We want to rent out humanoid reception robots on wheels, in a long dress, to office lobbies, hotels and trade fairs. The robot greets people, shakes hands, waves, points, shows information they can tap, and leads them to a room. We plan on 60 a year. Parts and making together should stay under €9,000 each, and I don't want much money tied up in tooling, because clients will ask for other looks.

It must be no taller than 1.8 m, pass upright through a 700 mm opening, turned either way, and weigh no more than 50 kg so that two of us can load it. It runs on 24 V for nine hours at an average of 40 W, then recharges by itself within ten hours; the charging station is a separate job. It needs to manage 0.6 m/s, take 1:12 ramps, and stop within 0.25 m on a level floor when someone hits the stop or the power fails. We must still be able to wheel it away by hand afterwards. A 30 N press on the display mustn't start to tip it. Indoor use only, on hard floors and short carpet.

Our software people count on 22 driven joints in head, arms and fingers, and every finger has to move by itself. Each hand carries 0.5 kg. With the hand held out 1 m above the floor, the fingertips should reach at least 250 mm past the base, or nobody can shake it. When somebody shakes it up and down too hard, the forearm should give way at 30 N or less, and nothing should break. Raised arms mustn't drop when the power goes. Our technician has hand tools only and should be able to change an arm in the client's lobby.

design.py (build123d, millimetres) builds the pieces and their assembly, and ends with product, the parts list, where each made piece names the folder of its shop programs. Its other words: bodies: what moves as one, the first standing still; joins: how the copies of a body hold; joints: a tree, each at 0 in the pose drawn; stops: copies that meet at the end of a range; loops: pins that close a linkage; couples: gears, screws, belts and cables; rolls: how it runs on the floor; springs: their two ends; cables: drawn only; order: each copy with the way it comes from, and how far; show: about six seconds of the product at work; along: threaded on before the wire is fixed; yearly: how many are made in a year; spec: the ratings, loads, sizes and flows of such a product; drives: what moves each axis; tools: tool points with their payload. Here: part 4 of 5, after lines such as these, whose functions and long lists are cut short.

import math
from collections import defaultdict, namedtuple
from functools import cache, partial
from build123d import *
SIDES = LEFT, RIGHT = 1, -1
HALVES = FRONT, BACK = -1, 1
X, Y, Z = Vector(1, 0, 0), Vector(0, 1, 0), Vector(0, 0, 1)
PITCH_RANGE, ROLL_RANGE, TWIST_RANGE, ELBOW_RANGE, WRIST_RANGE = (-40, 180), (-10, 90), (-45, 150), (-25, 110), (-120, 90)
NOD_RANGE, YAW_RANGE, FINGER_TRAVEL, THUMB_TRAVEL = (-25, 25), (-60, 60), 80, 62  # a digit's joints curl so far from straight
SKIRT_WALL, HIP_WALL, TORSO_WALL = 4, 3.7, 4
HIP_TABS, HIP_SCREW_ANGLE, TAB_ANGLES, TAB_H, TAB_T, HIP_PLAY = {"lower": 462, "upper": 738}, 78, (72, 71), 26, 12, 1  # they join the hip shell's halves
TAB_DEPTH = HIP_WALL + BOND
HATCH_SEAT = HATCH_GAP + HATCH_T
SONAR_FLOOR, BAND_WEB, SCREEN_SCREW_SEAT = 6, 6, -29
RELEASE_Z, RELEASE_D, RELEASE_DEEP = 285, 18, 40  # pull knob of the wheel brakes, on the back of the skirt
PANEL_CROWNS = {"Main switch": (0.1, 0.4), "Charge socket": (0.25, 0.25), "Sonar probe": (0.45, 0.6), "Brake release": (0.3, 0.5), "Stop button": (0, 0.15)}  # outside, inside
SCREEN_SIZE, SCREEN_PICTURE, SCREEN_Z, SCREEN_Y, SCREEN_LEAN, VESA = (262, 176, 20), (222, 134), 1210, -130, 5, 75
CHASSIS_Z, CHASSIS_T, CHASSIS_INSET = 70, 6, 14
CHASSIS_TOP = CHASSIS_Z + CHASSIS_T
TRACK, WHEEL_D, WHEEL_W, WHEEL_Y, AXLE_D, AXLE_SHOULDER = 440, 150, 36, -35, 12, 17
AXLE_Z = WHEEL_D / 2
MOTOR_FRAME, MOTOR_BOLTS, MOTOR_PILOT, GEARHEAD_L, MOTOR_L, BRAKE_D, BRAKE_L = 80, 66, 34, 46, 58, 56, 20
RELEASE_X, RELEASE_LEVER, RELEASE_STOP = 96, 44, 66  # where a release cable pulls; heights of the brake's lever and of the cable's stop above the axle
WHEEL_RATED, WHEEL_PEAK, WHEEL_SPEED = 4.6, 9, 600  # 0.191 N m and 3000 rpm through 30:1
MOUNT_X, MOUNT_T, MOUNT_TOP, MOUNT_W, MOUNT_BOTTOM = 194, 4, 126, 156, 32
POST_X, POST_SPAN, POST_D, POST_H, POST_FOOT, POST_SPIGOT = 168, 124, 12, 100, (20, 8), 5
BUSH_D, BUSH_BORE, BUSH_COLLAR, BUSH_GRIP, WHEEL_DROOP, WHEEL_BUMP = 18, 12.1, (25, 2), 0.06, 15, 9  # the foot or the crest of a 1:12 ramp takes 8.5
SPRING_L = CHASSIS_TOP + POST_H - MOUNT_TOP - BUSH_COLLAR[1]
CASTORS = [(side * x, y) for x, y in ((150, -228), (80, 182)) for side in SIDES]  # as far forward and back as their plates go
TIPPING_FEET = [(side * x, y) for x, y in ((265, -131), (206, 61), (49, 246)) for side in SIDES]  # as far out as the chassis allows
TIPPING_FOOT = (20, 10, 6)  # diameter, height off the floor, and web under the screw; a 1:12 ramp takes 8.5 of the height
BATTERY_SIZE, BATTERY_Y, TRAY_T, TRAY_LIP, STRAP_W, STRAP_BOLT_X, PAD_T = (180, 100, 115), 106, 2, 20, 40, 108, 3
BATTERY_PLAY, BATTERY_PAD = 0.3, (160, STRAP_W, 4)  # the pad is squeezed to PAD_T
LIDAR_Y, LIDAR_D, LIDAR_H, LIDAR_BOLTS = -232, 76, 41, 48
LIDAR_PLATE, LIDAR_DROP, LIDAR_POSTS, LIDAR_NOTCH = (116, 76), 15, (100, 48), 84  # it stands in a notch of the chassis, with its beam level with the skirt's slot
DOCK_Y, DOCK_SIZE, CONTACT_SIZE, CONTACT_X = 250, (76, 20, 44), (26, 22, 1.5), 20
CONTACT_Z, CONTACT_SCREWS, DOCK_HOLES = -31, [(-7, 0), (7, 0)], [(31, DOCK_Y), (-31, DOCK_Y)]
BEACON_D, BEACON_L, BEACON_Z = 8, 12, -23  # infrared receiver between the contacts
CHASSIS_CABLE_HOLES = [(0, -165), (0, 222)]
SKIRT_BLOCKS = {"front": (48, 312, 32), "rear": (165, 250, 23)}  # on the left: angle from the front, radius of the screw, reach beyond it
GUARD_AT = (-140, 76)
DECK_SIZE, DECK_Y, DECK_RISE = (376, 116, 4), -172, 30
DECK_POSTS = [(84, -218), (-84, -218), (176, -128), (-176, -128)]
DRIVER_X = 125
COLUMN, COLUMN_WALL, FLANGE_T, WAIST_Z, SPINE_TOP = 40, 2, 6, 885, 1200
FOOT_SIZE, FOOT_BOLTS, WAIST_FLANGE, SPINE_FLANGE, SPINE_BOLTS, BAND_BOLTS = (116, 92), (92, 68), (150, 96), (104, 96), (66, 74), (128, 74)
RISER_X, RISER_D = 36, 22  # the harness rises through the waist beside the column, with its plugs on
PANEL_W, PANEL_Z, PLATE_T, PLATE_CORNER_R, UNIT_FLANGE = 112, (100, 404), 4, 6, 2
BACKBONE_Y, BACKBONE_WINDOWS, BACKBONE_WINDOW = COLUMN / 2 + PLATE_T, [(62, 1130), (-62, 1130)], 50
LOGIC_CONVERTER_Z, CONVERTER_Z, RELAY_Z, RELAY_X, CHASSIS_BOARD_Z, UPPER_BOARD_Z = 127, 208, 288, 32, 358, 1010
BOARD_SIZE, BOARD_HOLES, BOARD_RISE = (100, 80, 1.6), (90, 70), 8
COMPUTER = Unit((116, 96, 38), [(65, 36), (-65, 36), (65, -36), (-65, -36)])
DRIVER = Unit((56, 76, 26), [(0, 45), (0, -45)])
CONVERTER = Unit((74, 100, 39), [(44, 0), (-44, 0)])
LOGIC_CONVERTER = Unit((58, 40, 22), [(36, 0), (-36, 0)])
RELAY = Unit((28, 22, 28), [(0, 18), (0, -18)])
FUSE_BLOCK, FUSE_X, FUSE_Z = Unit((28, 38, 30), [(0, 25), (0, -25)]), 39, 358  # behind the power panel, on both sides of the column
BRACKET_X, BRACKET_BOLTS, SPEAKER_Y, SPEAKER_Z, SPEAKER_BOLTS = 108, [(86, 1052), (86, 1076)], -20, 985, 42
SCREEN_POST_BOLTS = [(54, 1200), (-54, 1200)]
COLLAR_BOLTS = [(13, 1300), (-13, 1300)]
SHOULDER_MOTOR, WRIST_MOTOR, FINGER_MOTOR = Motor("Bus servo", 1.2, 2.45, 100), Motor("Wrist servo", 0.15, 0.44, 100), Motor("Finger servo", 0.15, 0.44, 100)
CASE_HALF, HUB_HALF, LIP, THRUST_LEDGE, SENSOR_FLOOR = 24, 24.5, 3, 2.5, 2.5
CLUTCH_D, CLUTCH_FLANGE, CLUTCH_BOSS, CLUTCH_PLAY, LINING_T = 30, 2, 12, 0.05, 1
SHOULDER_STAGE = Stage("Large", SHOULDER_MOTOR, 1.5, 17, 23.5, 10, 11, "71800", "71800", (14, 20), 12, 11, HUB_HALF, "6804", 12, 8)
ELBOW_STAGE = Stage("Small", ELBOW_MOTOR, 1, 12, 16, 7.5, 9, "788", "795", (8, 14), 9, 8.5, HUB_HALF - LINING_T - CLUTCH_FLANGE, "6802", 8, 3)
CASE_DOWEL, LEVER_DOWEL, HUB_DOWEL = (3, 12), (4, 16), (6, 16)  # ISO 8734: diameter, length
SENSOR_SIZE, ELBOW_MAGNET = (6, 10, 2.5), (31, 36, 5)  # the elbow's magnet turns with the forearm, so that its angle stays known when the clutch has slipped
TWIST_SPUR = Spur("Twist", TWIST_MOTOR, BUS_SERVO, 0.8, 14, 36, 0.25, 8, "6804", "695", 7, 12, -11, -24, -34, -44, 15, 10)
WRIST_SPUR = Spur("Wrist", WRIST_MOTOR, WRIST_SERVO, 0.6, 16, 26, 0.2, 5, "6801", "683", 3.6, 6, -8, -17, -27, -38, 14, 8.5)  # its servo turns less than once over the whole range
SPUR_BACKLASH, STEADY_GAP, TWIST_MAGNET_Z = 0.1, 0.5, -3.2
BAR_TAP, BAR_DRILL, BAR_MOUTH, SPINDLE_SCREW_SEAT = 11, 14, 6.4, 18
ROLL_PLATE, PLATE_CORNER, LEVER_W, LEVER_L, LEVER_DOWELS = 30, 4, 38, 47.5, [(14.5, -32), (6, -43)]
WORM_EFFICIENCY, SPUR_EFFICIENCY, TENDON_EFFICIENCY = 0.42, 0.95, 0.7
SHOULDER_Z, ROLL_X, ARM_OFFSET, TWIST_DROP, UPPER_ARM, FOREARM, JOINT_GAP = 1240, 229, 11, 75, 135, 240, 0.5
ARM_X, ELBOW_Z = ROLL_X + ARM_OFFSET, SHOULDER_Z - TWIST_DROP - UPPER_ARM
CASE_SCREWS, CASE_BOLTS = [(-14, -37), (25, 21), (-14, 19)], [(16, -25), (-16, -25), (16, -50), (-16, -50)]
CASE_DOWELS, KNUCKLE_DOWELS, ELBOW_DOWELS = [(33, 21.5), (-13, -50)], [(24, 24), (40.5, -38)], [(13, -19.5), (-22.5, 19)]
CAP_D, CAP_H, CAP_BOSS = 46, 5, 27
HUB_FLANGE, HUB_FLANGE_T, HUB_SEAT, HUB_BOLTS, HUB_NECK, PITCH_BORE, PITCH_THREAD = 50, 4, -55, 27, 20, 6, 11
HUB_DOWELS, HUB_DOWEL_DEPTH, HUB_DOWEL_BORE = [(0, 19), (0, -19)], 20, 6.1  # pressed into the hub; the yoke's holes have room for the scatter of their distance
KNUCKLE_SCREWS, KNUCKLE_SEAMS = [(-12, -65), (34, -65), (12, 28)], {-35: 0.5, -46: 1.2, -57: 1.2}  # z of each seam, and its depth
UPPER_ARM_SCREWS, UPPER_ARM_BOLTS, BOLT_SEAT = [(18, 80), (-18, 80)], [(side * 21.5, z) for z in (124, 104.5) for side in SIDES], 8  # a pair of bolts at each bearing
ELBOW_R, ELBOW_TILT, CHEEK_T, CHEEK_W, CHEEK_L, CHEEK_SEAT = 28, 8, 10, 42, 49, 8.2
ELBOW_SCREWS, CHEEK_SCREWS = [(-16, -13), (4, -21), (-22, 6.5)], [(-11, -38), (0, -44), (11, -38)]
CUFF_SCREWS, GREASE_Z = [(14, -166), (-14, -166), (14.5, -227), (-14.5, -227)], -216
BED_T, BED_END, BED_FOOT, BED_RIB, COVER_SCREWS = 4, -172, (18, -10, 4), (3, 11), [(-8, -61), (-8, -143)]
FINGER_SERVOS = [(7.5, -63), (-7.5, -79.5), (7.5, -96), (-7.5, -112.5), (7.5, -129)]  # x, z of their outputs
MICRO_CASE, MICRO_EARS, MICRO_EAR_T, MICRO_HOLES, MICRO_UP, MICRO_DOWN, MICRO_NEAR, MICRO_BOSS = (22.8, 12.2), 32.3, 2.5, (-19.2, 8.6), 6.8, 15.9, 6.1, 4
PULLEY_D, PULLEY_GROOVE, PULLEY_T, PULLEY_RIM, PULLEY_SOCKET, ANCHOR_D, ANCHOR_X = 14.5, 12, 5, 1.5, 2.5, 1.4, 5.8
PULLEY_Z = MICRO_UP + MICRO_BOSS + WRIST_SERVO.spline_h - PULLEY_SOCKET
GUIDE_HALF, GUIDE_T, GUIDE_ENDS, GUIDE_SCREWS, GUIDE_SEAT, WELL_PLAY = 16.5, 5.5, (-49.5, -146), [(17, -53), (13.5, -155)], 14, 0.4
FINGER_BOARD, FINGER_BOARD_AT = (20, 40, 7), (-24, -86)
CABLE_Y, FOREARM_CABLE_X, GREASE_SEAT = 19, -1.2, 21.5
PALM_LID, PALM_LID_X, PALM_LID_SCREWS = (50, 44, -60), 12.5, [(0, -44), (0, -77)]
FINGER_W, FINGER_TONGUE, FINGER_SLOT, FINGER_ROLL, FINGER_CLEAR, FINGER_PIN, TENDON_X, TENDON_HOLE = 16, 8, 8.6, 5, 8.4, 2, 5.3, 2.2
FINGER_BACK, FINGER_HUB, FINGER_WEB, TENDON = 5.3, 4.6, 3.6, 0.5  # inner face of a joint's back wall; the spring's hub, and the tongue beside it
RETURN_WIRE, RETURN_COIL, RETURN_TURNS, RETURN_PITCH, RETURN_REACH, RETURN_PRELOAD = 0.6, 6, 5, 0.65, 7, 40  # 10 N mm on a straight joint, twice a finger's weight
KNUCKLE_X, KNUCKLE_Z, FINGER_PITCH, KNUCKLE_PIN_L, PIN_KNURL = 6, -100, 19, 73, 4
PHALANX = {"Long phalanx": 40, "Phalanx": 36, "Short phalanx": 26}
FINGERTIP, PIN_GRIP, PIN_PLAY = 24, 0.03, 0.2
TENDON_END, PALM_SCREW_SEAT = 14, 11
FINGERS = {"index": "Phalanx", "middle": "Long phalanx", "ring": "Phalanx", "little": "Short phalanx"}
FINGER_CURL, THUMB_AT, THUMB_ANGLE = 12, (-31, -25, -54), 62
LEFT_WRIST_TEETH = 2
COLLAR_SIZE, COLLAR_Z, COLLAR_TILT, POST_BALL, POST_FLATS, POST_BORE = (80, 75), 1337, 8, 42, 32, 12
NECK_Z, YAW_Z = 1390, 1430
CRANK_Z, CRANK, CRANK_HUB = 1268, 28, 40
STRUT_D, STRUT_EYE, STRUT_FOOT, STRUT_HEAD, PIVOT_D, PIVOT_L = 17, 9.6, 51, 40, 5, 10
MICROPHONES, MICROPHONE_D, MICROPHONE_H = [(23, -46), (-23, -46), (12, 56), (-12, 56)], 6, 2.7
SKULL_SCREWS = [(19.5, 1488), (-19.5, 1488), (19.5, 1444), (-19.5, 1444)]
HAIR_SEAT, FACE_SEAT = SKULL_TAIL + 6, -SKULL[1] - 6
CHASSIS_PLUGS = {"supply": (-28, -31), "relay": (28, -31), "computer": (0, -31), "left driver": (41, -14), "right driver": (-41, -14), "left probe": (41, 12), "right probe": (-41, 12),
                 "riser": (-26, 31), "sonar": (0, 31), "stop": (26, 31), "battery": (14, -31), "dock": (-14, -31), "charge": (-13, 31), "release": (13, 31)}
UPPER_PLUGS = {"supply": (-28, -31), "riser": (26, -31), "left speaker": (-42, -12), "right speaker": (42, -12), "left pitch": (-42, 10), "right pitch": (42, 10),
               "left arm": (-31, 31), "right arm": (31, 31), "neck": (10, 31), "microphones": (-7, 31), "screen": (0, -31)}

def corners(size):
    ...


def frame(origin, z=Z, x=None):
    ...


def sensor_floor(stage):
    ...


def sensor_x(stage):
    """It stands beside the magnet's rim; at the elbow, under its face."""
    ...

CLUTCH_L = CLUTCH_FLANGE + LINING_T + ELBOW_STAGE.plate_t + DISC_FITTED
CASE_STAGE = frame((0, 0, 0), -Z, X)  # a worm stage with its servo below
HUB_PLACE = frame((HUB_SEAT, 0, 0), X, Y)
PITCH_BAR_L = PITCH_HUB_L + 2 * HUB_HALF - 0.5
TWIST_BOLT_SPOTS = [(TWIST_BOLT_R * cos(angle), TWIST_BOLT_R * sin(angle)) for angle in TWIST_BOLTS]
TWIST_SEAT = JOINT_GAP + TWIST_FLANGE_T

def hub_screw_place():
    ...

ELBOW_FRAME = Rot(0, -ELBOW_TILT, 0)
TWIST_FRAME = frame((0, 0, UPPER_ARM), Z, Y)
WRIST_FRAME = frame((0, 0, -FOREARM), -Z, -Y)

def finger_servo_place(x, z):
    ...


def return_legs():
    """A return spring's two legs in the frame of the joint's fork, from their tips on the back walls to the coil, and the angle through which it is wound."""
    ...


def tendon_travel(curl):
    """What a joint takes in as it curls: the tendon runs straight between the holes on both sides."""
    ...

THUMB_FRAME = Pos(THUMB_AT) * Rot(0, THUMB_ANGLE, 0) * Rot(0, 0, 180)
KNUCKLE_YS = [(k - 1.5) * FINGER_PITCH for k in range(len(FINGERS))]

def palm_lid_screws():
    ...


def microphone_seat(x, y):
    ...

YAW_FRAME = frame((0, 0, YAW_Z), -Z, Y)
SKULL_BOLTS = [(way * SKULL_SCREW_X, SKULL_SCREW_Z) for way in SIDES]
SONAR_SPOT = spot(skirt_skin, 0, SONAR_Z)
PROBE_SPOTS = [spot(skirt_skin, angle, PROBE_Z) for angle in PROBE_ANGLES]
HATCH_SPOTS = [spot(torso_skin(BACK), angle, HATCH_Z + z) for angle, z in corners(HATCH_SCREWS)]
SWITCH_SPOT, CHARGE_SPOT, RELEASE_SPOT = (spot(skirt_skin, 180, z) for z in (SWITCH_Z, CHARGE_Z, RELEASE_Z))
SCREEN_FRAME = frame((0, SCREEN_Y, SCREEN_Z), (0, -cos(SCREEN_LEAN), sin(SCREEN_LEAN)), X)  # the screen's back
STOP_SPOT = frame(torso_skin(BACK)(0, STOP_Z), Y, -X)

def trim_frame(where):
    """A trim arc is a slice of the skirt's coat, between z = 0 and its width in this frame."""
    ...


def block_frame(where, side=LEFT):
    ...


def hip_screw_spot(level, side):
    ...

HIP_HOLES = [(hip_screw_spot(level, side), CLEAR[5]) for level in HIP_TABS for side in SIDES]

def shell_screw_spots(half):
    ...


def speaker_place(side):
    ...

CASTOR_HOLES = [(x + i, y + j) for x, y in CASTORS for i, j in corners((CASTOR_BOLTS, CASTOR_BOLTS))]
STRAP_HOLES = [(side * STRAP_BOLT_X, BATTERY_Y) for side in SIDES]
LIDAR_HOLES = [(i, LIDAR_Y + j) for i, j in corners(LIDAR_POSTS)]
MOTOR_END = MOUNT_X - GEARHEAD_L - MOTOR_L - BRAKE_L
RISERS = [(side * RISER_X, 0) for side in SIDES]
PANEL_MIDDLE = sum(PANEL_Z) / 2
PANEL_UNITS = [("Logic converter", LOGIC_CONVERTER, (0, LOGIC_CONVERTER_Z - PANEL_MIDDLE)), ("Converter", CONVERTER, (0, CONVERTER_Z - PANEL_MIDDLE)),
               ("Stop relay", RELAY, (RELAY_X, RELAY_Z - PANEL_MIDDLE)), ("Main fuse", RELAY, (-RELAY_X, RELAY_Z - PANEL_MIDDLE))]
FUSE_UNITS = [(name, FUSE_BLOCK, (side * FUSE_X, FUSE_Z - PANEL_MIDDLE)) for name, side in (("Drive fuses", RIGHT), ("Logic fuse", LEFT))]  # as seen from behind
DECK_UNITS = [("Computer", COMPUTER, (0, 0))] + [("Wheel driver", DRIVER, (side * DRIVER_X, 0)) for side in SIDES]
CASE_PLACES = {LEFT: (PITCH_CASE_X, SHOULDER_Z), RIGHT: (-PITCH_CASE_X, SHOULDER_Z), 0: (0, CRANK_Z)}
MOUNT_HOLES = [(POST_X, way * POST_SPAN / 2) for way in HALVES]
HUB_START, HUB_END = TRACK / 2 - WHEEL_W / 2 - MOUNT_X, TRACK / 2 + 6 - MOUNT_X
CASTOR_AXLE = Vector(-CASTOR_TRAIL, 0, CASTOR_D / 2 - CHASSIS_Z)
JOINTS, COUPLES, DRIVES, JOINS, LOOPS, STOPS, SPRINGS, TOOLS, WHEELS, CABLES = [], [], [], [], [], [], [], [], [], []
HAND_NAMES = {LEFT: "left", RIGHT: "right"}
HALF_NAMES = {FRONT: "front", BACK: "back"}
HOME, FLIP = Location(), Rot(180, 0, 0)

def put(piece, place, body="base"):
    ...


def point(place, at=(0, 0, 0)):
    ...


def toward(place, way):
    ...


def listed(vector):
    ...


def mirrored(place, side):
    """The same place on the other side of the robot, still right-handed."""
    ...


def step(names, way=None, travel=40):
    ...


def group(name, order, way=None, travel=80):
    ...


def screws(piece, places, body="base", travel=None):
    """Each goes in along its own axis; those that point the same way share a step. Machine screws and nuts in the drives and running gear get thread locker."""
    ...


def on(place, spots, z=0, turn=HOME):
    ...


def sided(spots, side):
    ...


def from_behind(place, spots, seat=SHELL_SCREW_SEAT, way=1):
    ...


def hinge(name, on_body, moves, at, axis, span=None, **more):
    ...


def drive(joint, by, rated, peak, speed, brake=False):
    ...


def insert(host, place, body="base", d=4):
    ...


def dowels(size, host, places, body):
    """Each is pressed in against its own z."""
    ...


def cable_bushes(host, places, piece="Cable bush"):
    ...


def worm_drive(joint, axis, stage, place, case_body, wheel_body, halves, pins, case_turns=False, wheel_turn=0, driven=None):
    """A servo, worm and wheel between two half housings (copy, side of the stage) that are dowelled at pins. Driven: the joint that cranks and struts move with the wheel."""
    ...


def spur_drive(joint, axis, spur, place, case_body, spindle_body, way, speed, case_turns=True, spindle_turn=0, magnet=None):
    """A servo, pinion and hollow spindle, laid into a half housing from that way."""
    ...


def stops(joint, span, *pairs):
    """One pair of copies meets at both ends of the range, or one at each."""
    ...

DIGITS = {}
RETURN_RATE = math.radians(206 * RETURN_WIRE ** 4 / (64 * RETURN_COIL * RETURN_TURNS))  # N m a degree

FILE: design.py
def digit(name, root, segments, travel, hand_body, palm, servo):
    """The segments of one finger, pinned together, with a return spring in each joint, and the pulley that curls them.
    Springs and lever arms are alike, so that a free finger curls evenly; round an object each segment goes on until it touches."""
    place, parent, order, frames, last = root, hand_body, [], [], palm
    for k, piece in enumerate(segments):
        fork, place, body = place, place * Rot(0, FINGER_CURL, 0), name if k == 0 else f"{name} {k + 1}"
        segment, spring = put(piece, place, body), put("Finger spring", fork, body)
        hinge(body, parent, body, place.position, toward(place, Y), (-FINGER_CURL, travel - FINGER_CURL))
        stops(body, [-FINGER_CURL], (segment, last))
        SPRINGS.append({"copy": spring, **{end: [held, listed(point(fork, leg[0]))] for end, held, leg in zip(("from", "to"), (parent, body), return_legs())}})
        sprung = step(segment) + step(spring, toward(place, Y), 10)
        order += group(f"{body} segment", sprung, -toward(place, Z), 25) if k else sprung
        if k:
            JOINS.append([pin := put("Finger pin", place * frame((0, -FINGER_W / 2, 0), Y), parent), last, "press"])
            COUPLES.append({"follows": body, "drive": name, "ratio": 1, "cable": True})
            order += step(pin, -toward(place, Y), 20)
        frames.append((body, place, PHALANX.get(piece, FINGERTIP)))
        place, parent, last = place * Pos(0, 0, -frames[-1][2]), body, segment
    arm = tendon_travel(travel) / math.radians(travel)  # the tendon's mean lever at a joint
    gain, spring_torque = arm / ((PULLEY_GROOVE + TENDON) / 2), RETURN_RATE * (RETURN_PRELOAD + travel / 2)
    COUPLES.append({"follows": f"{name} pulley", "drive": name, "ratio": round(gain * len(segments), 2), "cable": True})
    drive(name, servo[:2], *[torque * gain * TENDON_EFFICIENCY - spring_torque for torque in (FINGER_MOTOR.rated, FINGER_MOTOR.peak)], FINGER_TRAVEL)
    DIGITS[name] = frames
    return order


DIGIT_SERVOS = ["little", "ring", "middle", "index", "thumb"]


def hand_place(side):
    return Pos(side * ARM_X, 0, ELBOW_Z - FOREARM) * Rot(0, 0, wrist_pose(side))


def wrist_pose(side):
    return LEFT_WRIST_TEETH * 360 / WRIST_SPUR.wheel if side == LEFT else 0


def wrist_range(side):
    return [end - wrist_pose(side) for end in WRIST_RANGE]


def hand(side, servos, cuff):
    who, at = HAND_NAMES[side], hand_place(side)
    body, x, y = f"{who} hand", toward(at, side * X), toward(at, Y)
    palm = put(f"Palm {who}", at, body)
    order = step(palm)
    for (finger, first), knuckle_y in zip(FINGERS.items(), KNUCKLE_YS):
        root = at * mirrored(Pos(KNUCKLE_X, knuckle_y, KNUCKLE_Z), side)
        order += group(f"{who} {finger}", digit(f"{who} {finger}", root, [first, "Short phalanx", "Fingertip"], FINGER_TRAVEL, body, palm, servos[finger]), -Z, 25)
    pin = put("Knuckle pin", at * frame((side * KNUCKLE_X, -KNUCKLE_PIN_L / 2, KNUCKLE_Z), Y), body)
    root = at * mirrored(THUMB_FRAME, side)
    thumb_pin = put("Finger pin", root * frame((0, -FINGER_W / 2, 0), Y), body)
    JOINS.extend([[pin, palm, "press"], [thumb_pin, palm, "press"]])
    order += step(pin, y, KNUCKLE_PIN_L + 5)
    order += group(f"{who} thumb", digit(f"{who} thumb", root, ["Phalanx", "Fingertip"], THUMB_TRAVEL, body, palm, servos["thumb"]), -toward(root, Z), 25)
    stops(f"{who} wrist", wrist_range(side), (palm, cuff))
    lid = step(put(f"Palm lid {who}", at, body), x, 15)
    lid += screws("Tapping screw 2x8", [at * frame((side * (PALM_LID_X + 1.5), *where), side * X) for where in palm_lid_screws()], body)
    TOOLS.append({"on": palm, "at": listed(point(at, (-side * 30, 0, -90))), "payload_kg": 0.5})  # carried in the curled fingers
    return order + step(thumb_pin, -y, 24), lid


def forearm(side, bone):
    """The tendons are strung when the hand is on, before the cuff, the covers and the palm's lid are shut."""
    who, at = HAND_NAMES[side], Pos(side * ARM_X, 0, ELBOW_Z)
    body, wrist, servos = f"{who} forearm", f"{who} wrist", {}
    bed = step(bone)
    for way in HALVES:
        bed += insert(bone, *from_behind(at, sided(CHEEK_SCREWS[2:], side), way * HUB_HALF, way), body, 3)
        bed += dowels(LEVER_DOWEL, bone, from_behind(at, sided(LEVER_DOWELS, side), way * (HUB_HALF + ELBOW_STAGE.plate_t - LEVER_DOWEL[1]), way), body)
    for finger, where in zip(DIGIT_SERVOS, sided(FINGER_SERVOS, side)):
        place, pulley_body = at * finger_servo_place(*where), f"{who} {finger} pulley"
        servos[finger] = [put("Finger servo", place, body), put("Finger servo output", place, pulley_body), put("Tendon pulley", place * Pos(0, 0, PULLEY_Z), pulley_body)]
        hinge(pulley_body, body, pulley_body, place.position, Y)
        bed += step(servos[finger][:2], Y, 45) + screws("Tapping screw 2x8", on(place, [(x, 0) for x in MICRO_HOLES], MICRO_EAR_T), body, 20)
        bed += step(servos[finger][2], Y, 12) + screws("Cap screw M2x6", [place * Pos(0, 0, PULLEY_Z + PULLEY_T)], pulley_body)
    bed += step(put(f"Tendon guide {who}", at, body), Y, 15) + screws("Tapping screw 2x8", from_behind(at, sided(GUIDE_SCREWS, side), GUIDE_SEAT), body)
    hinge(wrist, body, f"{who} hand", hand_place(side).position, side * Z, wrist_range(side))
    gears = spur_drive(wrist, side * Z, WRIST_SPUR, at * WRIST_FRAME, body, f"{who} hand", Y, 90, case_turns=False, spindle_turn=180 - wrist_pose(side))
    cover, board = put(f"Forearm cover {who} front", at, body), put("Finger board", at * frame((0, *FINGER_BOARD_AT), Y, X), body)
    JOINS.append([board, cover, "glue"])  # double-sided tape, so that it can be changed
    fingers, lid = hand(side, servos, cuff := put(f"Cuff {who} front", at, body))
    return [*step(cuff), *gears, *group(f"{who} servo bed", bed, Y), *group(f"{who} hand", fingers, -Z, 30),
            *screws("Button screw M3x8", from_behind(hand_place(side), [(0, -WRIST_SPUR.cross)], PALM_SCREW_SEAT), f"{who} hand", 15), *lid,
            *step(put(f"Cuff {who} back", at, body), Y, 40), *screws("Tapping screw 2.9x25", from_behind(at, CUFF_SCREWS[:2], 8), body, 38),
            *screws("Tapping screw 2.9x13", from_behind(at, CUFF_SCREWS[2:], 5), body, 30), *screws("Tapping screw 2x4", from_behind(at, [(0, GREASE_Z)], -GREASE_SEAT, -1), body),
            *group(f"{who} forearm cover", [*step(cover), *step(board, Y, 30)], -Y, 45), *step(put(f"Forearm cover {who} back", at, body), Y, 45),
            *screws("Tapping screw 2.9x19", from_behind(at, sided(COVER_SCREWS, side)), body, 48)]


def upper_arm(side, stop_screws, bone):
    who, origin = HAND_NAMES[side], (side * ARM_X, 0, ELBOW_Z)
    body, elbow, twist, at, turned_at = f"{who} upper arm", f"{who} elbow", f"{who} twist", Pos(origin), frame(origin, Z, side * X)
    hinge(twist, f"{who} shoulder", body, point(at * TWIST_FRAME), side * Z, TWIST_RANGE)
    hinge(elbow, body, f"{who} forearm", origin, side * Y, ELBOW_RANGE, after={twist: 90})
    halves = [(put(f"Elbow case {HALF_NAMES[half]}", turned_at, body), half) for half in HALVES]
    case = worm_drive(elbow, side * Y, ELBOW_STAGE, turned_at * ELBOW_FRAME, body, f"{who} forearm", halves, from_behind(turned_at, ELBOW_DOWELS, 0), wheel_turn=ELBOW_TILT)
    stops(elbow, ELBOW_RANGE, (bone, halves[side == LEFT][0]))
    case += screws("Tapping screw 2.9x16", from_behind(turned_at, ELBOW_SCREWS), body, 38)
    gears = spur_drive(twist, side * Z, TWIST_SPUR, at * TWIST_FRAME, body, f"{who} shoulder", Y, 45, magnet="Large ring magnet")
    front, back = (put(f"Upper arm {who} {HALF_NAMES[half]}", at, body) for half in HALVES)
    JOINS.append([sensor := put("Angle sensor", at * TWIST_FRAME * Pos(sensor_x(TWIST_SPUR), 0, TWIST_MAGNET_Z), body), front, "glue"])
    stops(twist, TWIST_RANGE, *zip((back, front), stop_screws[::-side]))
    inserts = [s for place in from_behind(at, UPPER_ARM_BOLTS, 0) for s in insert(front, place, body)]
    return [*step(front), *inserts, *step(sensor, Z, 10), *group(f"{who} elbow case", case, Y), *gears, *step(back, Y, 45),
            *screws("Cap screw M4x16", from_behind(at, UPPER_ARM_BOLTS, BOLT_SEAT), body, 48), *screws("Tapping screw 2.9x16", from_behind(at, UPPER_ARM_SCREWS), body, 48)]


def elbow_fork(side, bone):
    """The bar with a clutch, a lever and a cheek at each end, and the forearm between the levers."""
    who, at, thick = HAND_NAMES[side], Pos(side * ARM_X, 0, ELBOW_Z), ELBOW_STAGE.plate_t
    body, cheeks = f"{who} forearm", []
    order = step(put("Elbow bar", at * frame((0, 0, 0), Y, X), body), Y, 65)
    for way in HALVES:
        out, face = way * Y, at * frame((0, way * HUB_HALF, 0), way * Y, -way * X)
        hub = face * Pos(0, 0, ELBOW_STAGE.hub_end - HUB_HALF)
        order += step(put("Clutch hub", hub, body), out, 12) + step(put("Clutch lining", face * Pos(0, 0, -LINING_T), body), out, 10)
        lever = put("Small drive plate", at * frame((0, way * (HUB_HALF + thick / 2) + side * thick / 2, 0), -side * Y, side * X), body)
        if way == FRONT:
            order += step(lever, out, 12)
        else:
            JOINS.append([magnet := put("Elbow ring magnet", face * FLIP, body), lever, "glue"])
            order += group(body, forearm(side, bone), Y, 70) + group(f"{who} back lever", step(lever) + step(magnet, -out, 10), out, 15)
        order += step(put("Disc spring", face * Pos(0, 0, thick), body), out, 10) + step(put("Large washer M5", hub * Pos(0, 0, CLUTCH_L), body), out, 10)
        order += screws("Button screw M5x10", [hub * Pos(0, 0, CLUTCH_L + 1.2)], body)
        seats = from_behind(at, sided(CHEEK_SCREWS, side), way * (HUB_HALF + CHEEK_SEAT), way)
        cheeks += step(put("Elbow cheek", face, body), out, 20) + screws("Button screw M3x8", seats[:2], body) + screws("Button screw M3x12", seats[2:], body)
    return order + cheeks


def pitch_case(joint, axis, where, wheel_body, driven=None):
    at = frame((CASE_PLACES[where][0], 0, CASE_PLACES[where][1]), Z, -Y)
    halves = [(put(f"Gear case {'AB'[half == BACK]}", at), -half) for half in HALVES]
    order = worm_drive(joint, axis, SHOULDER_STAGE, at * CASE_STAGE, "base", wheel_body, halves, from_behind(at, CASE_DOWELS, 0), driven=driven)
    return order + screws("Tapping screw 2.9x16", from_behind(at, CASE_SCREWS), travel=38)


def case_bolts(where):
    x, z = CASE_PLACES[where]
    return screws("Tapping screw 4.2x16", from_behind(HOME, [(x + i, z + j) for i, j in CASE_BOLTS], BACKBONE_Y))


def arm(side):
    """Arm and pitch drive are built and wired on the bench as one unit, which goes on with four screws and its plugs."""
    who, origin = HAND_NAMES[side], (side * ROLL_X, 0, SHOULDER_Z)
    yoke_body, body = f"{who} yoke", f"{who} shoulder"
    pitch, roll, at, turned_at = f"{who} shoulder pitch", f"{who} shoulder roll", Pos(origin), frame(origin, Z, side * X)
    hinge(pitch, "base", yoke_body, origin, -X, PITCH_RANGE)
    hinge(roll, yoke_body, body, origin, -side * Y, ROLL_RANGE, after={pitch: 90})
    hub_at = turned_at * HUB_PLACE
    hub, bar = put("Pitch hub", hub_at, yoke_body), put("Pitch bar", hub_at, yoke_body)
    JOINS.append([bar, hub, "weld"])  # TIG, round the bar's outer end
    shaft = [*step(hub), *step(bar, side * X, 100), *dowels(HUB_DOWEL, hub, on(hub_at, HUB_DOWELS, -HUB_FLANGE_T - 0.5), yoke_body)]
    order = step(yoke := put("Yoke", turned_at, yoke_body))
    for place in on(hub_at, corners((HUB_BOLTS, HUB_BOLTS)), 0, FLIP):
        order += insert(yoke, place, yoke_body)
    order += group(f"{who} pitch shaft", shaft, -side * X, 25) + screws("Cap screw M4x12", on(hub_at, corners((HUB_BOLTS, HUB_BOLTS)), -HUB_FLANGE_T, FLIP), yoke_body, 22)
    halves = [(put(f"Knuckle {who} {HALF_NAMES[half]}", at, body), -side * half) for half in HALVES]
    knuckle = worm_drive(roll, -side * Y, SHOULDER_STAGE, turned_at * CASE_STAGE, body, yoke_body, halves, from_behind(at, sided(KNUCKLE_DOWELS, side), 0), case_turns=True)
    knuckle += screws("Tapping screw 2.9x16", from_behind(at, sided(KNUCKLE_SCREWS, side)), body, 48)
    twist_at = at * Pos(side * ARM_OFFSET, 0, -TWIST_DROP)
    for (x, y), place in zip(TWIST_BOLT_SPOTS, on(twist_at, TWIST_BOLT_SPOTS, TWIST_SEAT, FLIP)):
        knuckle += insert(halves[y > 0][0], place, body)
    bolts = on(twist_at, TWIST_BOLT_SPOTS, JOINT_GAP, FLIP)
    stop_screws = screws("Cap screw M4x12", bolts[:2], body)
    knuckle += step(put("Twist hub", twist_at, body), -Z, 20) + stop_screws + screws("Countersunk screw M4x12", bolts[2:], body)
    order += group(f"{who} knuckle", knuckle, side * X, 90) + step(put("Roll bar", at * frame((0, 0, 0), Y, X), yoke_body), Y, 75)
    for way in HALVES:
        cheek = at * frame((0, way * HUB_HALF, 0), way * Y, X)
        JOINS.append([plate := put("Large drive plate", cheek, yoke_body), yoke, "glue"])  # epoxy fills the window's clearance
        order += step(plate, way * Y, 12) + step(put("Shoulder cap", cheek * Pos(0, 0, SHOULDER_STAGE.plate_t), yoke_body), way * Y, 12)
        order += screws("Countersunk screw M5x12", [cheek * Pos(0, 0, SHOULDER_STAGE.plate_t + CAP_H)], yoke_body)
    bone = put(f"Servo bed {who}", Pos(side * ARM_X, 0, ELBOW_Z), f"{who} forearm")
    order += group(f"{who} upper arm", upper_arm(side, stop_screws[0]["put"], bone), -Z, 30) + screws("Countersunk screw M4x10", [twist_at * hub_screw_place()], body, 35)
    order += elbow_fork(side, bone)
    nut_at = hub_at * Pos(0, 0, -PITCH_BAR_L - 0.5) * FLIP
    unit = [*group(f"{who} pitch case", pitch_case(pitch, -X, side, yoke_body)), *group(f"{who} arm", order, side * X, 110),
            *step(put("Washer M10", nut_at, yoke_body), -side * X, 16), *step(put("Thin nut M10x1", nut_at * Pos(0, 0, 2), yoke_body), -side * X, 14)]
    return group(f"{who} arm unit", unit, -Y, 150) + case_bolts(side)

def neck():
    axle = Pos(0, 0, CRANK_Z)
    hinge("neck pitch", "base", "neck", (0, 0, NECK_Z), X, NOD_RANGE)
    hinge("neck crank", "base", "neck crank", axle.position, X, NOD_RANGE)
    hinge("neck yaw", "neck", "head", (0, 0, YAW_Z), Z, YAW_RANGE)
    case = pitch_case("neck crank", X, 0, "neck crank", driven="neck pitch") + step(put("Neck bar", axle * frame((0, 0, 0), X, Y), "neck crank"), X, 90)
    collar, nod = put("Collar", HOME), Pos(0, 0, NECK_Z)
    block_name = put("Neck block", nod, "neck")
    collar_set, block_set, struts, pivots = step(collar), step(block_name), [], []
    for side in SIDES:
        out, body = frame((0, 0, 0), side * X, Y), f"{HAND_NAMES[side]} strut"
        crank = put("Crank", axle * out * Pos(0, 0, HUB_HALF), "neck crank")
        foot, head = axle * out * Pos(CRANK, 0, STRUT_FOOT), nod * out * Pos(CRANK, 0, STRUT_HEAD)
        end = axle * out * Pos(0, 0, CRANK_HUB)
        case += group(f"{HAND_NAMES[side]} crank", step(crank) + insert(crank, foot, "neck crank"), side * X, 25)
        case += step(put("Large washer M5", end, "neck crank"), side * X, 10) + screws("Button screw M5x10", [end * Pos(0, 0, 1.2)], "neck crank")
        collar_set += insert(collar, nod * out * Pos(0, 0, POST_FLATS / 2), "base")
        block_set += insert(block_name, head, "neck")
        hinge(body, "neck crank", body, foot.position, X)
        LOOPS.append({"between": [body, "neck"], "at": listed(head.position), "axis": [1, 0, 0]})
        struts += step(put("Strut", frame(foot.position, Z, side * X), body), Z, 100) + step(put("Pivot screw", foot, "neck crank"), side * X, 20)
        pivots += step([put("Pivot screw", nod * out * Pos(0, 0, POST_FLATS / 2)), put("Pivot screw", head, "neck")], side * X, 20)
    for x, y in MICROPHONES:
        JOINS.append([microphone := put("Microphone", Pos(microphone_seat(x, y))), collar, "glue"])
        collar_set += step(microphone, Z, 8)
    gears = spur_drive("neck yaw", Z, TWIST_SPUR, YAW_FRAME, "head", "neck", Y, 60)
    stops("neck yaw", YAW_RANGE, (skull_front := put("Skull front", HOME, "head"), block_name))
    skull = [*step(skull_front), *gears, *step(put("Skull back", HOME, "head"), Y, 45), *screws("Tapping screw 2.9x16", from_behind(HOME, SKULL_SCREWS), "head", 48)]
    hair, visor = put("Hair", HOME, "head"), put("Visor", HOME, "head")
    JOINS.append([visor, hair, "glue"])
    under = [*group("neck case", case, -Y), *case_bolts(0), *group("collar", collar_set, Z, 70), *screws("Tapping screw 4.2x16", from_behind(HOME, COLLAR_BOLTS, COLUMN / 2, -1)),
             *struts, *group("neck block", block_set, Z, 45), *pivots]
    over = [*group("skull", skull, Z, 30), *screws("Cap screw M4x12", from_behind(HOME, [(0, YAW_Z - TWIST_SPUR.cross)], SPINDLE_SCREW_SEAT), "neck"),
            *step(put("Face", HOME, "head"), -Y, 100), *screws("Tapping screw 2.9x16", from_behind(HOME, SKULL_BOLTS, FACE_SEAT, -1), "head", 100),
            *group("hair", step(hair) + step(visor, -Y, 80), Z, 150), *screws("Tapping screw 2.9x16", from_behind(HOME, SKULL_BOLTS, HAIR_SEAT), "head", 45)]
    return under, over


def wheel_unit(side):
    who, at = HAND_NAMES[side], frame((0, WHEEL_Y, 0), Z, side * X)
    body, wheel, spring_joint = f"{who} wheel mount", f"{who} wheel", f"{who} suspension"
    flange = at * frame((MOUNT_X, 0, AXLE_Z), X, Y)
    mount, motor, tyre = put("Wheel mount", at, body), [put("Gear motor", flange, body), put("Gear motor shaft", flange, wheel)], put("Tyre", flange, wheel)
    JOINTS.append({"name": spring_joint, "type": "slide", "on": "base", "moves": body, "at": listed(point(at, (POST_X, 0, MOUNT_TOP))), "axis": [0, 0, 1], "range": [-WHEEL_DROOP, WHEEL_BUMP]})
    hinge(wheel, body, wheel, flange.position, X)
    drive(wheel, motor, WHEEL_RATED, WHEEL_PEAK, WHEEL_SPEED, brake=True)
    WHEELS.append([wheel, tyre])
    before, unit, after = [], step(mount), []
    for foot in on(at, MOUNT_HOLES, CHASSIS_TOP):
        top, under = foot * Pos(0, 0, POST_H), foot * Pos(0, 0, -CHASSIS_T) * FLIP
        post, bush = put("Guide post", foot), put("Guide bush", foot * Pos(0, 0, POST_FOOT[1] + WHEEL_DROOP), body)
        spring, washer = put("Wheel spring", top * Pos(0, 0, -SPRING_L)), put("Large washer M8", top)
        JOINS.append([bush, mount, "press"])
        SPRINGS.append({"copy": spring, "from": [body, listed(point(top, (0, 0, -SPRING_L)))], "to": ["base", listed(top.position)]})
        before += step(post, Z, 20) + step(put("Thick washer M8", under), -Z, 10) + screws("Button screw M8x16", [under * Pos(0, 0, 4)])
        unit += step(bush, Z, 45)
        after += step(spring, Z, 50) + step(washer, Z, 10) + screws("Button screw M8x12", [top * Pos(0, 0, 1.5)])
    stops(spring_joint, (-WHEEL_DROOP, WHEEL_BUMP), (bush, post), (bush, washer))
    unit += step(motor, -side * X, 60) + screws("Button screw M5x12", on(flange, corners((MOTOR_BOLTS, MOTOR_BOLTS)), MOUNT_T), body)
    unit += step([put("Wheel hub", flange, wheel), tyre], side * X, 45) + step(put("Large washer M6", flange * Pos(0, 0, HUB_END), wheel), side * X, 20)
    unit += screws("Button screw M6x12", [flange * Pos(0, 0, HUB_END + 1.6)], wheel, 25)
    return before + group(f"{who} wheel unit", unit, Z, 150) + after


def units(place, table):
    return [s for name, unit, (x, y) in table for s in step(put(name, place * Pos(x, y, 0)), toward(place, Z), 45)
            + screws("Button screw M4x6", on(place * Pos(x, y, 0), unit.holes, UNIT_FLANGE), travel=40)]


def board(name, place):
    out = toward(place, Z)
    return [*step([put("Standoff M3x8", at) for at in on(place, corners(BOARD_HOLES))], out, 12), *step(put(name, place * Pos(0, 0, BOARD_RISE)), out, 20),
            *screws("Button screw M3x6", on(place, corners(BOARD_HOLES), BOARD_RISE + BOARD_SIZE[2]))]


PANEL_PLACE = frame((0, -COLUMN / 2, PANEL_MIDDLE), -Y, X)
DECK_PLACE = Pos(0, DECK_Y, CHASSIS_TOP + DECK_RISE)
CHASSIS_BOARD_PLACE = PANEL_PLACE * Pos(0, CHASSIS_BOARD_Z - PANEL_MIDDLE, PLATE_T)
UPPER_BOARD_PLACE = frame((0, BACKBONE_Y, UPPER_BOARD_Z), Y, -X)


def running_gear():
    under, top = Pos(0, 0, CHASSIS_Z), Pos(0, 0, CHASSIS_TOP)
    chassis = put("Chassis", under)
    order = step(chassis) + cable_bushes(chassis, on(top, CHASSIS_CABLE_HOLES))
    for k, (x, y) in enumerate(CASTORS, 1):
        at, fork, wheel = frame((x, y, CHASSIS_Z), Z, -Y), f"castor {k} swivel", f"castor {k} wheel"
        parts = [put("Castor plate", at), put("Castor fork", at, fork), put("Castor wheel", at, wheel)]
        hinge(fork, "base", fork, at.position, Z)
        hinge(wheel, fork, wheel, point(at, CASTOR_AXLE), X)
        WHEELS.append([wheel, parts[2]])
        order += step(parts, -Z, 20)
    order += screws("Button screw M6x8", on(under, CASTOR_HOLES, -2, FLIP))
    order += step([put("Tipping foot", at) for at in on(under, TIPPING_FEET)], -Z, 20)
    order += screws("Button screw M6x12", on(under, TIPPING_FEET, -TIPPING_FOOT[2], FLIP), travel=70)
    order += wheel_unit(LEFT) + wheel_unit(RIGHT)
    foot, tube = put("Column foot", top), put("Column", top * Pos(0, 0, FLANGE_T))
    flange, panel = put("Waist flange", Pos(0, 0, WAIST_Z - FLANGE_T)), put("Power panel", PANEL_PLACE)
    JOINS.extend([[tube, foot, "weld"], [flange, tube, "weld"], [panel, tube, "weld"]])  # MIG fillets
    order += group("column", [*step(foot), *step(tube, Z, 20), *step(flange, Z, 20), *step(panel, -Y, 20)], Z, 120)
    order += screws("Button screw M8x25", on(top, corners(FOOT_BOLTS), FLANGE_T), travel=130) + step([put("Lock nut M8", at) for at in on(under, corners(FOOT_BOLTS), 0, FLIP)], -Z, 18)
    order += cable_bushes(flange, on(HOME, RISERS, WAIST_Z - FLANGE_T, FLIP))
    order += units(PANEL_PLACE * Pos(0, 0, PLATE_T), PANEL_UNITS) + board("Chassis board", CHASSIS_BOARD_PLACE)
    order += units(PANEL_PLACE * Rot(0, 180, 0), FUSE_UNITS) + units(top, [("Charge guard", RELAY, GUARD_AT)])
    tray = top * Pos(0, BATTERY_Y, 0)
    strap, pad = put("Battery strap", tray * Pos(0, 0, TRAY_T)), put("Battery pad", tray * Pos(0, 0, TRAY_T + BATTERY_SIZE[2] + PAD_T - BATTERY_PAD[2]))
    JOINS.append([pad, strap, "glue"])
    order += step(put("Battery tray", tray * Rot(0, 0, 90)), Z) + step(put("Battery", tray * Pos(0, 0, TRAY_T)), Z, 140) + group("battery strap", step(strap) + step(pad, -Z, 130), Z, 140)
    order += screws("Button screw M6x10", on(top, STRAP_HOLES, 2 * TRAY_T))
    shelf = under * Pos(0, LIDAR_Y, -LIDAR_DROP)
    lidar = [*step(put("Lidar plate", shelf * Pos(0, 0, -PLATE_T))), *step(put("Lidar", shelf), Z, 20), *screws("Button screw M4x10", on(shelf, corners((LIDAR_BOLTS, LIDAR_BOLTS)), -PLATE_T, FLIP))]
    order += step([put("Standoff M4x15", at) for at in on(under, LIDAR_HOLES, 0, FLIP)], -Z, 10) + group("lidar", lidar, -Z, 45)
    order += screws("Button screw M4x10", on(shelf, corners(LIDAR_POSTS), -PLATE_T, FLIP))
    dock_at = under * Pos(0, DOCK_Y, 0)
    dock_block, receiver = put("Dock block", dock_at), put("Dock receiver", dock_at * frame((0, DOCK_SIZE[1] / 2 - BEACON_L, BEACON_Z), Y))
    JOINS.append([receiver, dock_block, "glue"])
    dock = step(dock_block) + step(receiver, Y, 20)
    for side in SIDES:
        at = dock_at * frame((side * CONTACT_X, DOCK_SIZE[1] / 2, CONTACT_Z), Y, -X)
        dock += step(put("Dock contact", at), Y, 10) + screws("Tapping screw 2.9x9.5", on(at, CONTACT_SCREWS, CONTACT_SIZE[2]))
    order += group("dock", dock, -Z, 20) + screws("Tapping screw 3.5x16", on(top, DOCK_HOLES))
    order += step([put("Standoff M4x30", at) for at in on(top, DECK_POSTS)], Z, 15)
    order += group("deck", step(put("Deck", DECK_PLACE)) + units(DECK_PLACE * Pos(0, 0, DECK_SIZE[2]), DECK_UNITS), Z, 60)
    return order + screws("Button screw M4x10", on(top, DECK_POSTS, DECK_RISE + DECK_SIZE[2]))


def panel_part(piece, nut, at, wall, nut_h):
    """Flange and nut bear on the crowns of the curved shell."""
    out, (over, under) = toward(at, Z), PANEL_CROWNS[piece[0]]
    return step([put(name, at * Pos(0, 0, over)) for name in piece], out, 60) + step(put(nut, at * Pos(0, 0, -wall - under - nut_h)), -out, 50)


def dress():
    skirt, lower_band = put("Skirt", HOME), put("Lower band", HOME)
    order = step(skirt)
    seats = {f"{where} {HAND_NAMES[side]}": block_frame(where, side) * FLIP for where in SKIRT_BLOCKS for side in SIDES}
    for which, seat in seats.items():
        JOINS.append([lug := put(f"Skirt block {which}", seat * FLIP), skirt, "glue"])
        order += group(f"skirt block {which}", step(lug) + insert(lug, seat), -Z, 70)
    for name in [put("Trim left", trim_frame("front")), put("Trim right", mirrored(trim_frame("front"), RIGHT) * Rot(0, 0, 180)), put("Trim rear", trim_frame("rear"))]:
        JOINS.append([name, skirt, "glue"])
        order += step(name, Z, 60)
    bezel, sonar, out = put("Sonar bezel", HOME), put("Sonar", SONAR_SPOT), toward(SONAR_SPOT, Z)
    JOINS.extend([[sonar, bezel, "glue"], [bezel, skirt, "glue"], [lower_band, skirt, "glue"]])
    order += group("sonar", [*step(bezel), *step(sonar, -out, 25)], out, 30)
    order += panel_part(["Main switch"], "Switch nut", SWITCH_SPOT, SKIRT_WALL, 3) + panel_part(["Charge socket"], "Socket nut", CHARGE_SPOT, SKIRT_WALL, 3)
    order += panel_part(["Brake release"], "Release nut", RELEASE_SPOT, SKIRT_WALL, 4)
    for at in PROBE_SPOTS:
        order += panel_part(["Sonar probe"], "Probe nut", at, SKIRT_WALL, 3)
    order = group("skirt", order + step(lower_band, Z, 30), Z, WAIST_Z)
    order += screws("Button screw M4x12", [seat * Pos(0, 0, CHASSIS_T) for seat in seats.values()])
    return order + step(put("Waist band", HOME), Z, 50) + screws("Button screw M4x12", on(HOME, corners(BAND_BOLTS), WAIST_Z + BAND_WEB)) + hips(lower_band)


def hips(lower_band):
    """The two halves stand on the lower band and clasp the spigots of both. With them off, a hand reaches the fuses, the chassis board and the skirt's plugs through the band; unplugged, and with the release cables unhooked, the skirt slides up the column and bares the battery."""
    shell, back = (put(f"Hip shell {HALF_NAMES[half]}", HOME) for half in HALVES)
    JOINS.extend([half, lower_band, "rests"] for half in (shell, back))
    front = step(shell)
    for level in HIP_TABS:
        for side in SIDES:
            which = f"{level} {HAND_NAMES[side]}"
            JOINS.append([tab := put(f"Hip tab {which}", HOME), shell, "glue"])
            front += group(f"hip tab {which}", step(tab) + insert(tab, hip_screw_spot(level, side) * Pos(0, 0, -TAB_DEPTH)), Y, 50)
    return [*group("hip front", front, -Y, 180), *step(back, Y, 150), *screws("Button screw M4x10", [at for at, _ in HIP_HOLES])]


def upper_frame():
    flange, spine, backbone = put("Spine flange", Pos(0, 0, WAIST_Z)), put("Spine", Pos(0, 0, WAIST_Z + FLANGE_T)), put("Backbone", frame((0, BACKBONE_Y, 0), -Y, X))
    JOINS.extend([[spine, flange, "weld"], [backbone, spine, "weld"]])  # MIG fillets
    order = group("upper frame", [*step(flange), *step(spine, Z, 20), *step(backbone, Y, 20)], Z, 60)
    order += screws("Button screw M6x12", on(HOME, corners(SPINE_BOLTS), WAIST_Z + FLANGE_T)) + cable_bushes(flange, on(HOME, RISERS, WAIST_Z + FLANGE_T))
    order += cable_bushes(backbone, from_behind(HOME, BACKBONE_WINDOWS, BACKBONE_Y), "Window bush")
    for side in SIDES:
        at = speaker_place(side)
        bracket = [*step(put(f"Side bracket {HAND_NAMES[side]}", HOME)), *step(put("Loudspeaker", at), side * X, 45),
                   *screws("Tapping screw 2.9x9.5", on(at, corners((SPEAKER_BOLTS, SPEAKER_BOLTS)), 1.5))]
        order += group(f"{HAND_NAMES[side]} side bracket", bracket, side * X, 60) + screws("Tapping screw 4.2x16", from_behind(HOME, sided(BRACKET_BOLTS, side), BACKBONE_Y))
    return order + board("Upper body board", UPPER_BOARD_PLACE)


def torso():
    shell, post = put("Torso front", HOME), put("Screen post", HOME)
    JOINS.append([post, shell, "glue"])
    JOINS.append([front_sign := put("Sign front", HOME), shell, "glue"])
    out = toward(SCREEN_FRAME, Z)
    screen = [put("Screen", SCREEN_FRAME), put("Screen bezel", SCREEN_FRAME), put("Screen glass", SCREEN_FRAME * Pos(0, 0, SCREEN_SIZE[2] - 2))]
    front = [*step(shell), *step(post, Y, 130), *step(front_sign, -Y, 30), *step(put("Screen seat", SCREEN_FRAME), out, 30), *step(screen, out, 30),
             *screws("Cap screw M4x35", on(SCREEN_FRAME, corners((VESA, VESA)), SCREEN_SCREW_SEAT, FLIP))]
    back_shell = put("Torso back", HOME)
    JOINS.append([back_sign := put("Sign back", HOME), back_shell, "glue"])
    back = [*step(back_shell), *step(back_sign, Y, 30), *[s for at in HATCH_SPOTS for s in insert(back_shell, at, d=3)], *panel_part(["Stop button", "Stop button head"], "Stop button nut", STOP_SPOT, TORSO_WALL, 6)]
    return [*group("chest", front, -Y, 160), *screws("Tapping screw 4.2x16", from_behind(HOME, SCREEN_POST_BOLTS, BACKBONE_Y)), *screws("Tapping screw 3.5x13", shell_screw_spots(FRONT)),
            *group("back", back, Y, 130), *screws("Tapping screw 3.5x13", shell_screw_spots(BACK)),
            *step(put("Service hatch", HOME), Y, 30), *screws("Button screw M3x6", [at * Pos(0, 0, HATCH_SEAT) for at in HATCH_SPOTS])]


def whole_robot():
    order = running_gear() + dress() + upper_frame()
    under, over = neck()
    return order + under + arm(LEFT) + arm(RIGHT) + torso() + over


ORDER = whole_robot()


# ---------------------------------------------------------------- Cables and tendons, by the corners of their ways

RED, BLACK, GREY = "red rubber", "black rubber", "grey rubber"
POWER, ARM_BUS, BUS, SIGNAL, LINER = 5, 4, 3, 3, 1.6  # diameters; a bus is three twisted PTFE cores
BOWDEN, BOWDEN_WIRE = 5, 1.5
LEAD = 1.2  # thickness of the flat leads of sensors, microphones and small servos; their two or three cores are drawn as one
BEND = 3.2  # radius, in diameters


def via(body, place, *spots):
    return [(body, point(place, at)) for at in spots]


def fixed(*spots):
    return via("base", HOME, *spots)


def cable(d, finish, way, sleeve=None):
    """Runs straight from corner to corner, and rounds each as it, or the sleeve in which it runs, can bend."""
    runs = [b - a for (_, a), (_, b) in zip(way, way[1:])]
    through = [(*way[0], runs[0])]
    rooms = [run.length * (0.48 if 0 < k < len(runs) - 1 else 0.95) for k, run in enumerate(runs)]
    for k, ((body, at), before, after) in enumerate(zip(way[1:], runs, runs[1:])):
        reach = min(BEND * (sleeve or d) * math.tan(math.radians(before.get_angle(after)) / 2) + 0.5, *rooms[k:k + 2])
        through += [(body, at - before.normalized() * reach, before), (body, at + after.normalized() * reach, after)]
    CABLES.append({"d": d, "finish": finish, "through": [[body, listed(at), listed(run.normalized())] for body, at, run in [*through, (*way[-1], runs[-1])]]})


def plug(place, plugs, name, rise=24, shift=0):
    """From a board's plug straight out."""
    x, y = plugs[name]
    return via("base", place * Pos(x + shift, y, BOARD_RISE + BOARD_SIZE[2]), (0, 0, 0), (0, 0, rise))


chassis_plug, upper_plug = partial(plug, CHASSIS_BOARD_PLACE, CHASSIS_PLUGS), partial(plug, UPPER_BOARD_PLACE, UPPER_PLUGS)


def tail(at, deep, free=26, shift=(0, 0)):
    """From the back of a panel part."""
    return via("base", at, (*shift, -deep), (*shift, -deep - free))


def wire_base():
    battery, logic, servos = CHASSIS_TOP + TRAY_T + BATTERY_SIZE[2], LOGIC_CONVERTER_Z, CONVERTER_Z
    half, small, edge, deck_edge = CONVERTER.size[0] / 2, LOGIC_CONVERTER.size[0] / 2, RELAY.size[0] / 2, DECK_Y + COMPUTER.size[1] / 2
    lid, (guard_x, guard_y), guard_top = -COLUMN / 2 - PLATE_T - RELAY.size[2], GUARD_AT, CHASSIS_TOP + RELAY.size[2]
    fuse_in, fuse_out, relay_in, relay_out = -RELAY_X - edge, -RELAY_X + edge, RELAY_X - edge, RELAY_X + edge
    block_side, block_lid, block_in, block_out = FUSE_X + FUSE_BLOCK.size[0] / 2, FUSE_BLOCK.size[2] - COLUMN / 2, FUSE_Z + 10, FUSE_Z - 12
    (_, lidar_hole), (_, dock_hole), beacon = *CHASSIS_CABLE_HOLES, CHASSIS_Z + BEACON_Z
    cable(POWER, RED, fixed((-76, 70, battery), (-76, 70, 230), (-76, -38, 288), (fuse_in, -38, 288)))
    cable(POWER, RED, fixed((fuse_out, -34, 288), (relay_in, -34, 288)))
    cable(POWER, RED, fixed((relay_out, -38, 288), (76, -38, 288), (76, -44, servos + 30), (half, -44, servos + 30)))
    cable(POWER, BLACK, fixed((76, 70, battery), (76, 70, servos + 14), (76, -44, servos + 14), (half, -44, servos + 14)))
    cable(SIGNAL, BLACK, fixed((36, 70, battery), (36, 60, 300)) + tail(SWITCH_SPOT, 25)[::-1])
    cable(SIGNAL, GREY, fixed((60, 70, battery), (60, 70, 215), (92, -30, 280), (84, -84, 318)) + chassis_plug("battery", 50)[::-1])
    cable(POWER, RED, fixed((-RELAY_X, lid, 294), (-RELAY_X, -71, 294), (-76, -71, 310), (-80, -4, block_in), (-block_side, -4, block_in)))
    cable(POWER, RED, fixed((relay_out, -46, 295), (80, -46, 295), (80, -4, block_in), (block_side, -4, block_in)))
    cable(2.5, RED, fixed((-FUSE_X, block_lid, block_out), (-FUSE_X, 26, block_out), (-FUSE_X, 26, 170), (68, 26, 150), (68, -30, logic + 12), (small, -30, logic + 12)))
    cable(1.5, RED, fixed((block_side, 2, block_out), (62, 2, block_out), (62, -46, 336)) + chassis_plug("relay", 12, 5)[::-1])
    cable(2, GREY, tail(RELEASE_SPOT, RELEASE_DEEP, 14, (0, 6)) + fixed((50, 84, 290), (94, 10, 340), (84, -62, 386)) + chassis_plug("release", 36)[::-1])
    cable(2.5, BLACK, fixed((half, -36, servos - 14), (62, -36, servos - 14), (62, -38, logic), (small, -38, logic)))
    cable(5, BLACK, fixed((-small, -38, logic - 8), (-60, -38, logic - 8), (-60, -74, 122), (-30, -96, 124), (-30, deck_edge, 124)))
    cable(SIGNAL, BLACK, fixed((-small, -38, logic + 10), (-60, -38, logic + 10), (-66, -74, 220), (-60, -80, 270)) + chassis_plug("supply", 50)[::-1])
    cable(4, GREY, chassis_plug("computer", 50) + fixed((0, -86, 124), (0, deck_edge, 124)))
    cable(SIGNAL, GREY, chassis_plug("relay", 36) + fixed((RELAY_X, -69, 292), (RELAY_X, lid, 292)))
    cable(2, GREY, fixed((RELAY_X, lid, 283), (RELAY_X, -62, 283), (RELAY_X, -54, 268), (RELAY_X, -54, servos + CONVERTER.size[1] / 2)))
    cable(SIGNAL, GREY, fixed((0, LIDAR_Y + LIDAR_D / 2 + 2, 61), (0, lidar_hole, 61), (0, lidar_hole, 90), (30, -96, 90), (30, -96, 124), (30, deck_edge, 124)))
    cable(SIGNAL, GREY, chassis_plug("sonar", 30) + tail(SONAR_SPOT, 3 - SONAR_FLOOR, 34)[::-1])
    cable(5, BLACK, tail(CHARGE_SPOT, 20, 36) + fixed((-70, 100, 255), (guard_x + 7, guard_y, 165), (guard_x + 7, guard_y, guard_top)))
    cable(5, BLACK, fixed((guard_x + edge, guard_y - 4, guard_top - 8), (-BATTERY_SIZE[0] / 2, guard_y - 4, guard_top - 8)))
    cable(2, GREY, fixed((guard_x + 1, guard_y - 7, guard_top), (guard_x + 1, guard_y - 7, 150), (-104, 10, 280), (-78, -58, 385)) + chassis_plug("charge", 44)[::-1])
    cable(SIGNAL, GREY, fixed((0, DOCK_Y + DOCK_SIZE[1] / 2 - BEACON_L, beacon), (0, dock_hole - 5, beacon), (0, dock_hole - 5, 130), (-20, 165, 200), (-100, -10, 250), (-84, -88, 312))
          + chassis_plug("dock", 58)[::-1])
    for side in SIDES:
        who, flip = HAND_NAMES[side], lambda *spots: fixed(*[(side * x, y, z) for x, y, z in spots])
        driver_edge, level, motor_x = DECK_Y + DRIVER.size[1] / 2, 120, MOTOR_END + BRAKE_L + 22
        outlet, release = FUSE_X + 7 * side, via(f"{who} wheel mount", Pos(side * RELEASE_X, WHEEL_Y, AXLE_Z), (0, 0, RELEASE_LEVER), (0, 0, RELEASE_STOP), (0, 0, 122))
        cable(3, RED, fixed((outlet, block_lid, block_out), (outlet, 46, block_out), (outlet, 46, 290))
              + flip((112, 16, 222), (112, -60, 180), (DRIVER_X - 18, -104, 156), (DRIVER_X - 18, -104, level), (DRIVER_X - 18, driver_edge, level)))
        cable(3, BLACK, flip((half, -48, servos - 26), (100, -48, servos - 26), (100, -104, 156), (DRIVER_X - 24, -104, level), (DRIVER_X - 24, driver_edge, level)))
        cable(BOWDEN, BLACK, release[1:] + flip((44, 40, 200)) + tail(RELEASE_SPOT, RELEASE_DEEP, 44, (-side * 4, -2))[::-1])
        cable(BOWDEN_WIRE, "steel", release[:2])
        cable(SIGNAL, GREY, chassis_plug(f"{who} driver") + flip((70, -64, 310), (110, -110, 190), (DRIVER_X - 8, -112, level + 4), (DRIVER_X - 8, driver_edge, level + 4)))
        cable(5, BLACK, flip((DRIVER_X - DRIVER.size[0] / 2, -146, level), (76, -146, level), (72, -100, 150))
              + via(f"{who} wheel mount", HOME, (side * motor_x, WHEEL_Y, 156), (side * motor_x, WHEEL_Y, AXLE_Z + MOTOR_FRAME / 2 - 2)))
        cable(SIGNAL, GREY, chassis_plug(f"{who} probe") + flip((70, -56, 364), (70, 30, 330)) + tail(PROBE_SPOTS[side == RIGHT], 20)[::-1])
        cable(2.5, RED if side == LEFT else BLACK, flip((CONTACT_X, DOCK_Y + DOCK_SIZE[1] / 2, CHASSIS_Z + CONTACT_Z + 6), (CONTACT_X, 229, CHASSIS_Z + CONTACT_Z + 6), (4, dock_hole, 58), (4, dock_hole, 112 + 2 * side))
              + fixed((-112, 172, 118 + 2 * side), (guard_x - 6, guard_y + 4 * side, 124 + 2 * side), (guard_x - 6, guard_y + 4 * side, guard_top)))
    cable(9, RED, fixed((-half, -40, servos + 24), (-90, -40, servos + 24), (-90, -20, 380), (-40, 50, 420), (RISER_X, 40, 480), (RISER_X, 0, 560), (RISER_X, 0, 930), (RISER_X, 78, 930))
          + upper_plug("supply", 46)[::-1])
    cable(5, GREY, chassis_plug("riser", 36) + fixed((-RISER_X, -60, 440), (-RISER_X, -2.5, 500), (-RISER_X, -2.5, 935), (-RISER_X, 68, 940)) + upper_plug("riser", 36)[::-1])
    cable(SIGNAL, GREY, chassis_plug("stop", 24) + fixed((RISER_X, -50, 440), (-44, -30, 540), (-RISER_X, 3.5, 600), (-RISER_X, 3.5, 915), (-58, 44, 930), (-60, 44, 1090), (0, 36, 1110))
          + tail(STOP_SPOT, 47, 24)[::-1])


def wire_pitch_case(x, z, out):
    """The angle sensor, on the +x face, hangs on the servo's plug on that side."""
    floor, start = sensor_floor(SHOULDER_STAGE) + 1.2, -sensor_x(SHOULDER_STAGE)
    cable(LEAD, GREY, via("base", Pos(x, 0, z), (floor, start, -SENSOR_SIZE[1] / 2), (floor, start - 1, -18), (floor, 0.5, -37), (floor, 0.5, -45), (10, 0.5, -45)))
    return via("base", Pos(x, 0, z), (out * 46, -2.5, -45), (out * 10, -2.5, -45))


def through_window(side, x, z, y=-12):
    return fixed((side * x, 58, z), (side * x, y, z))
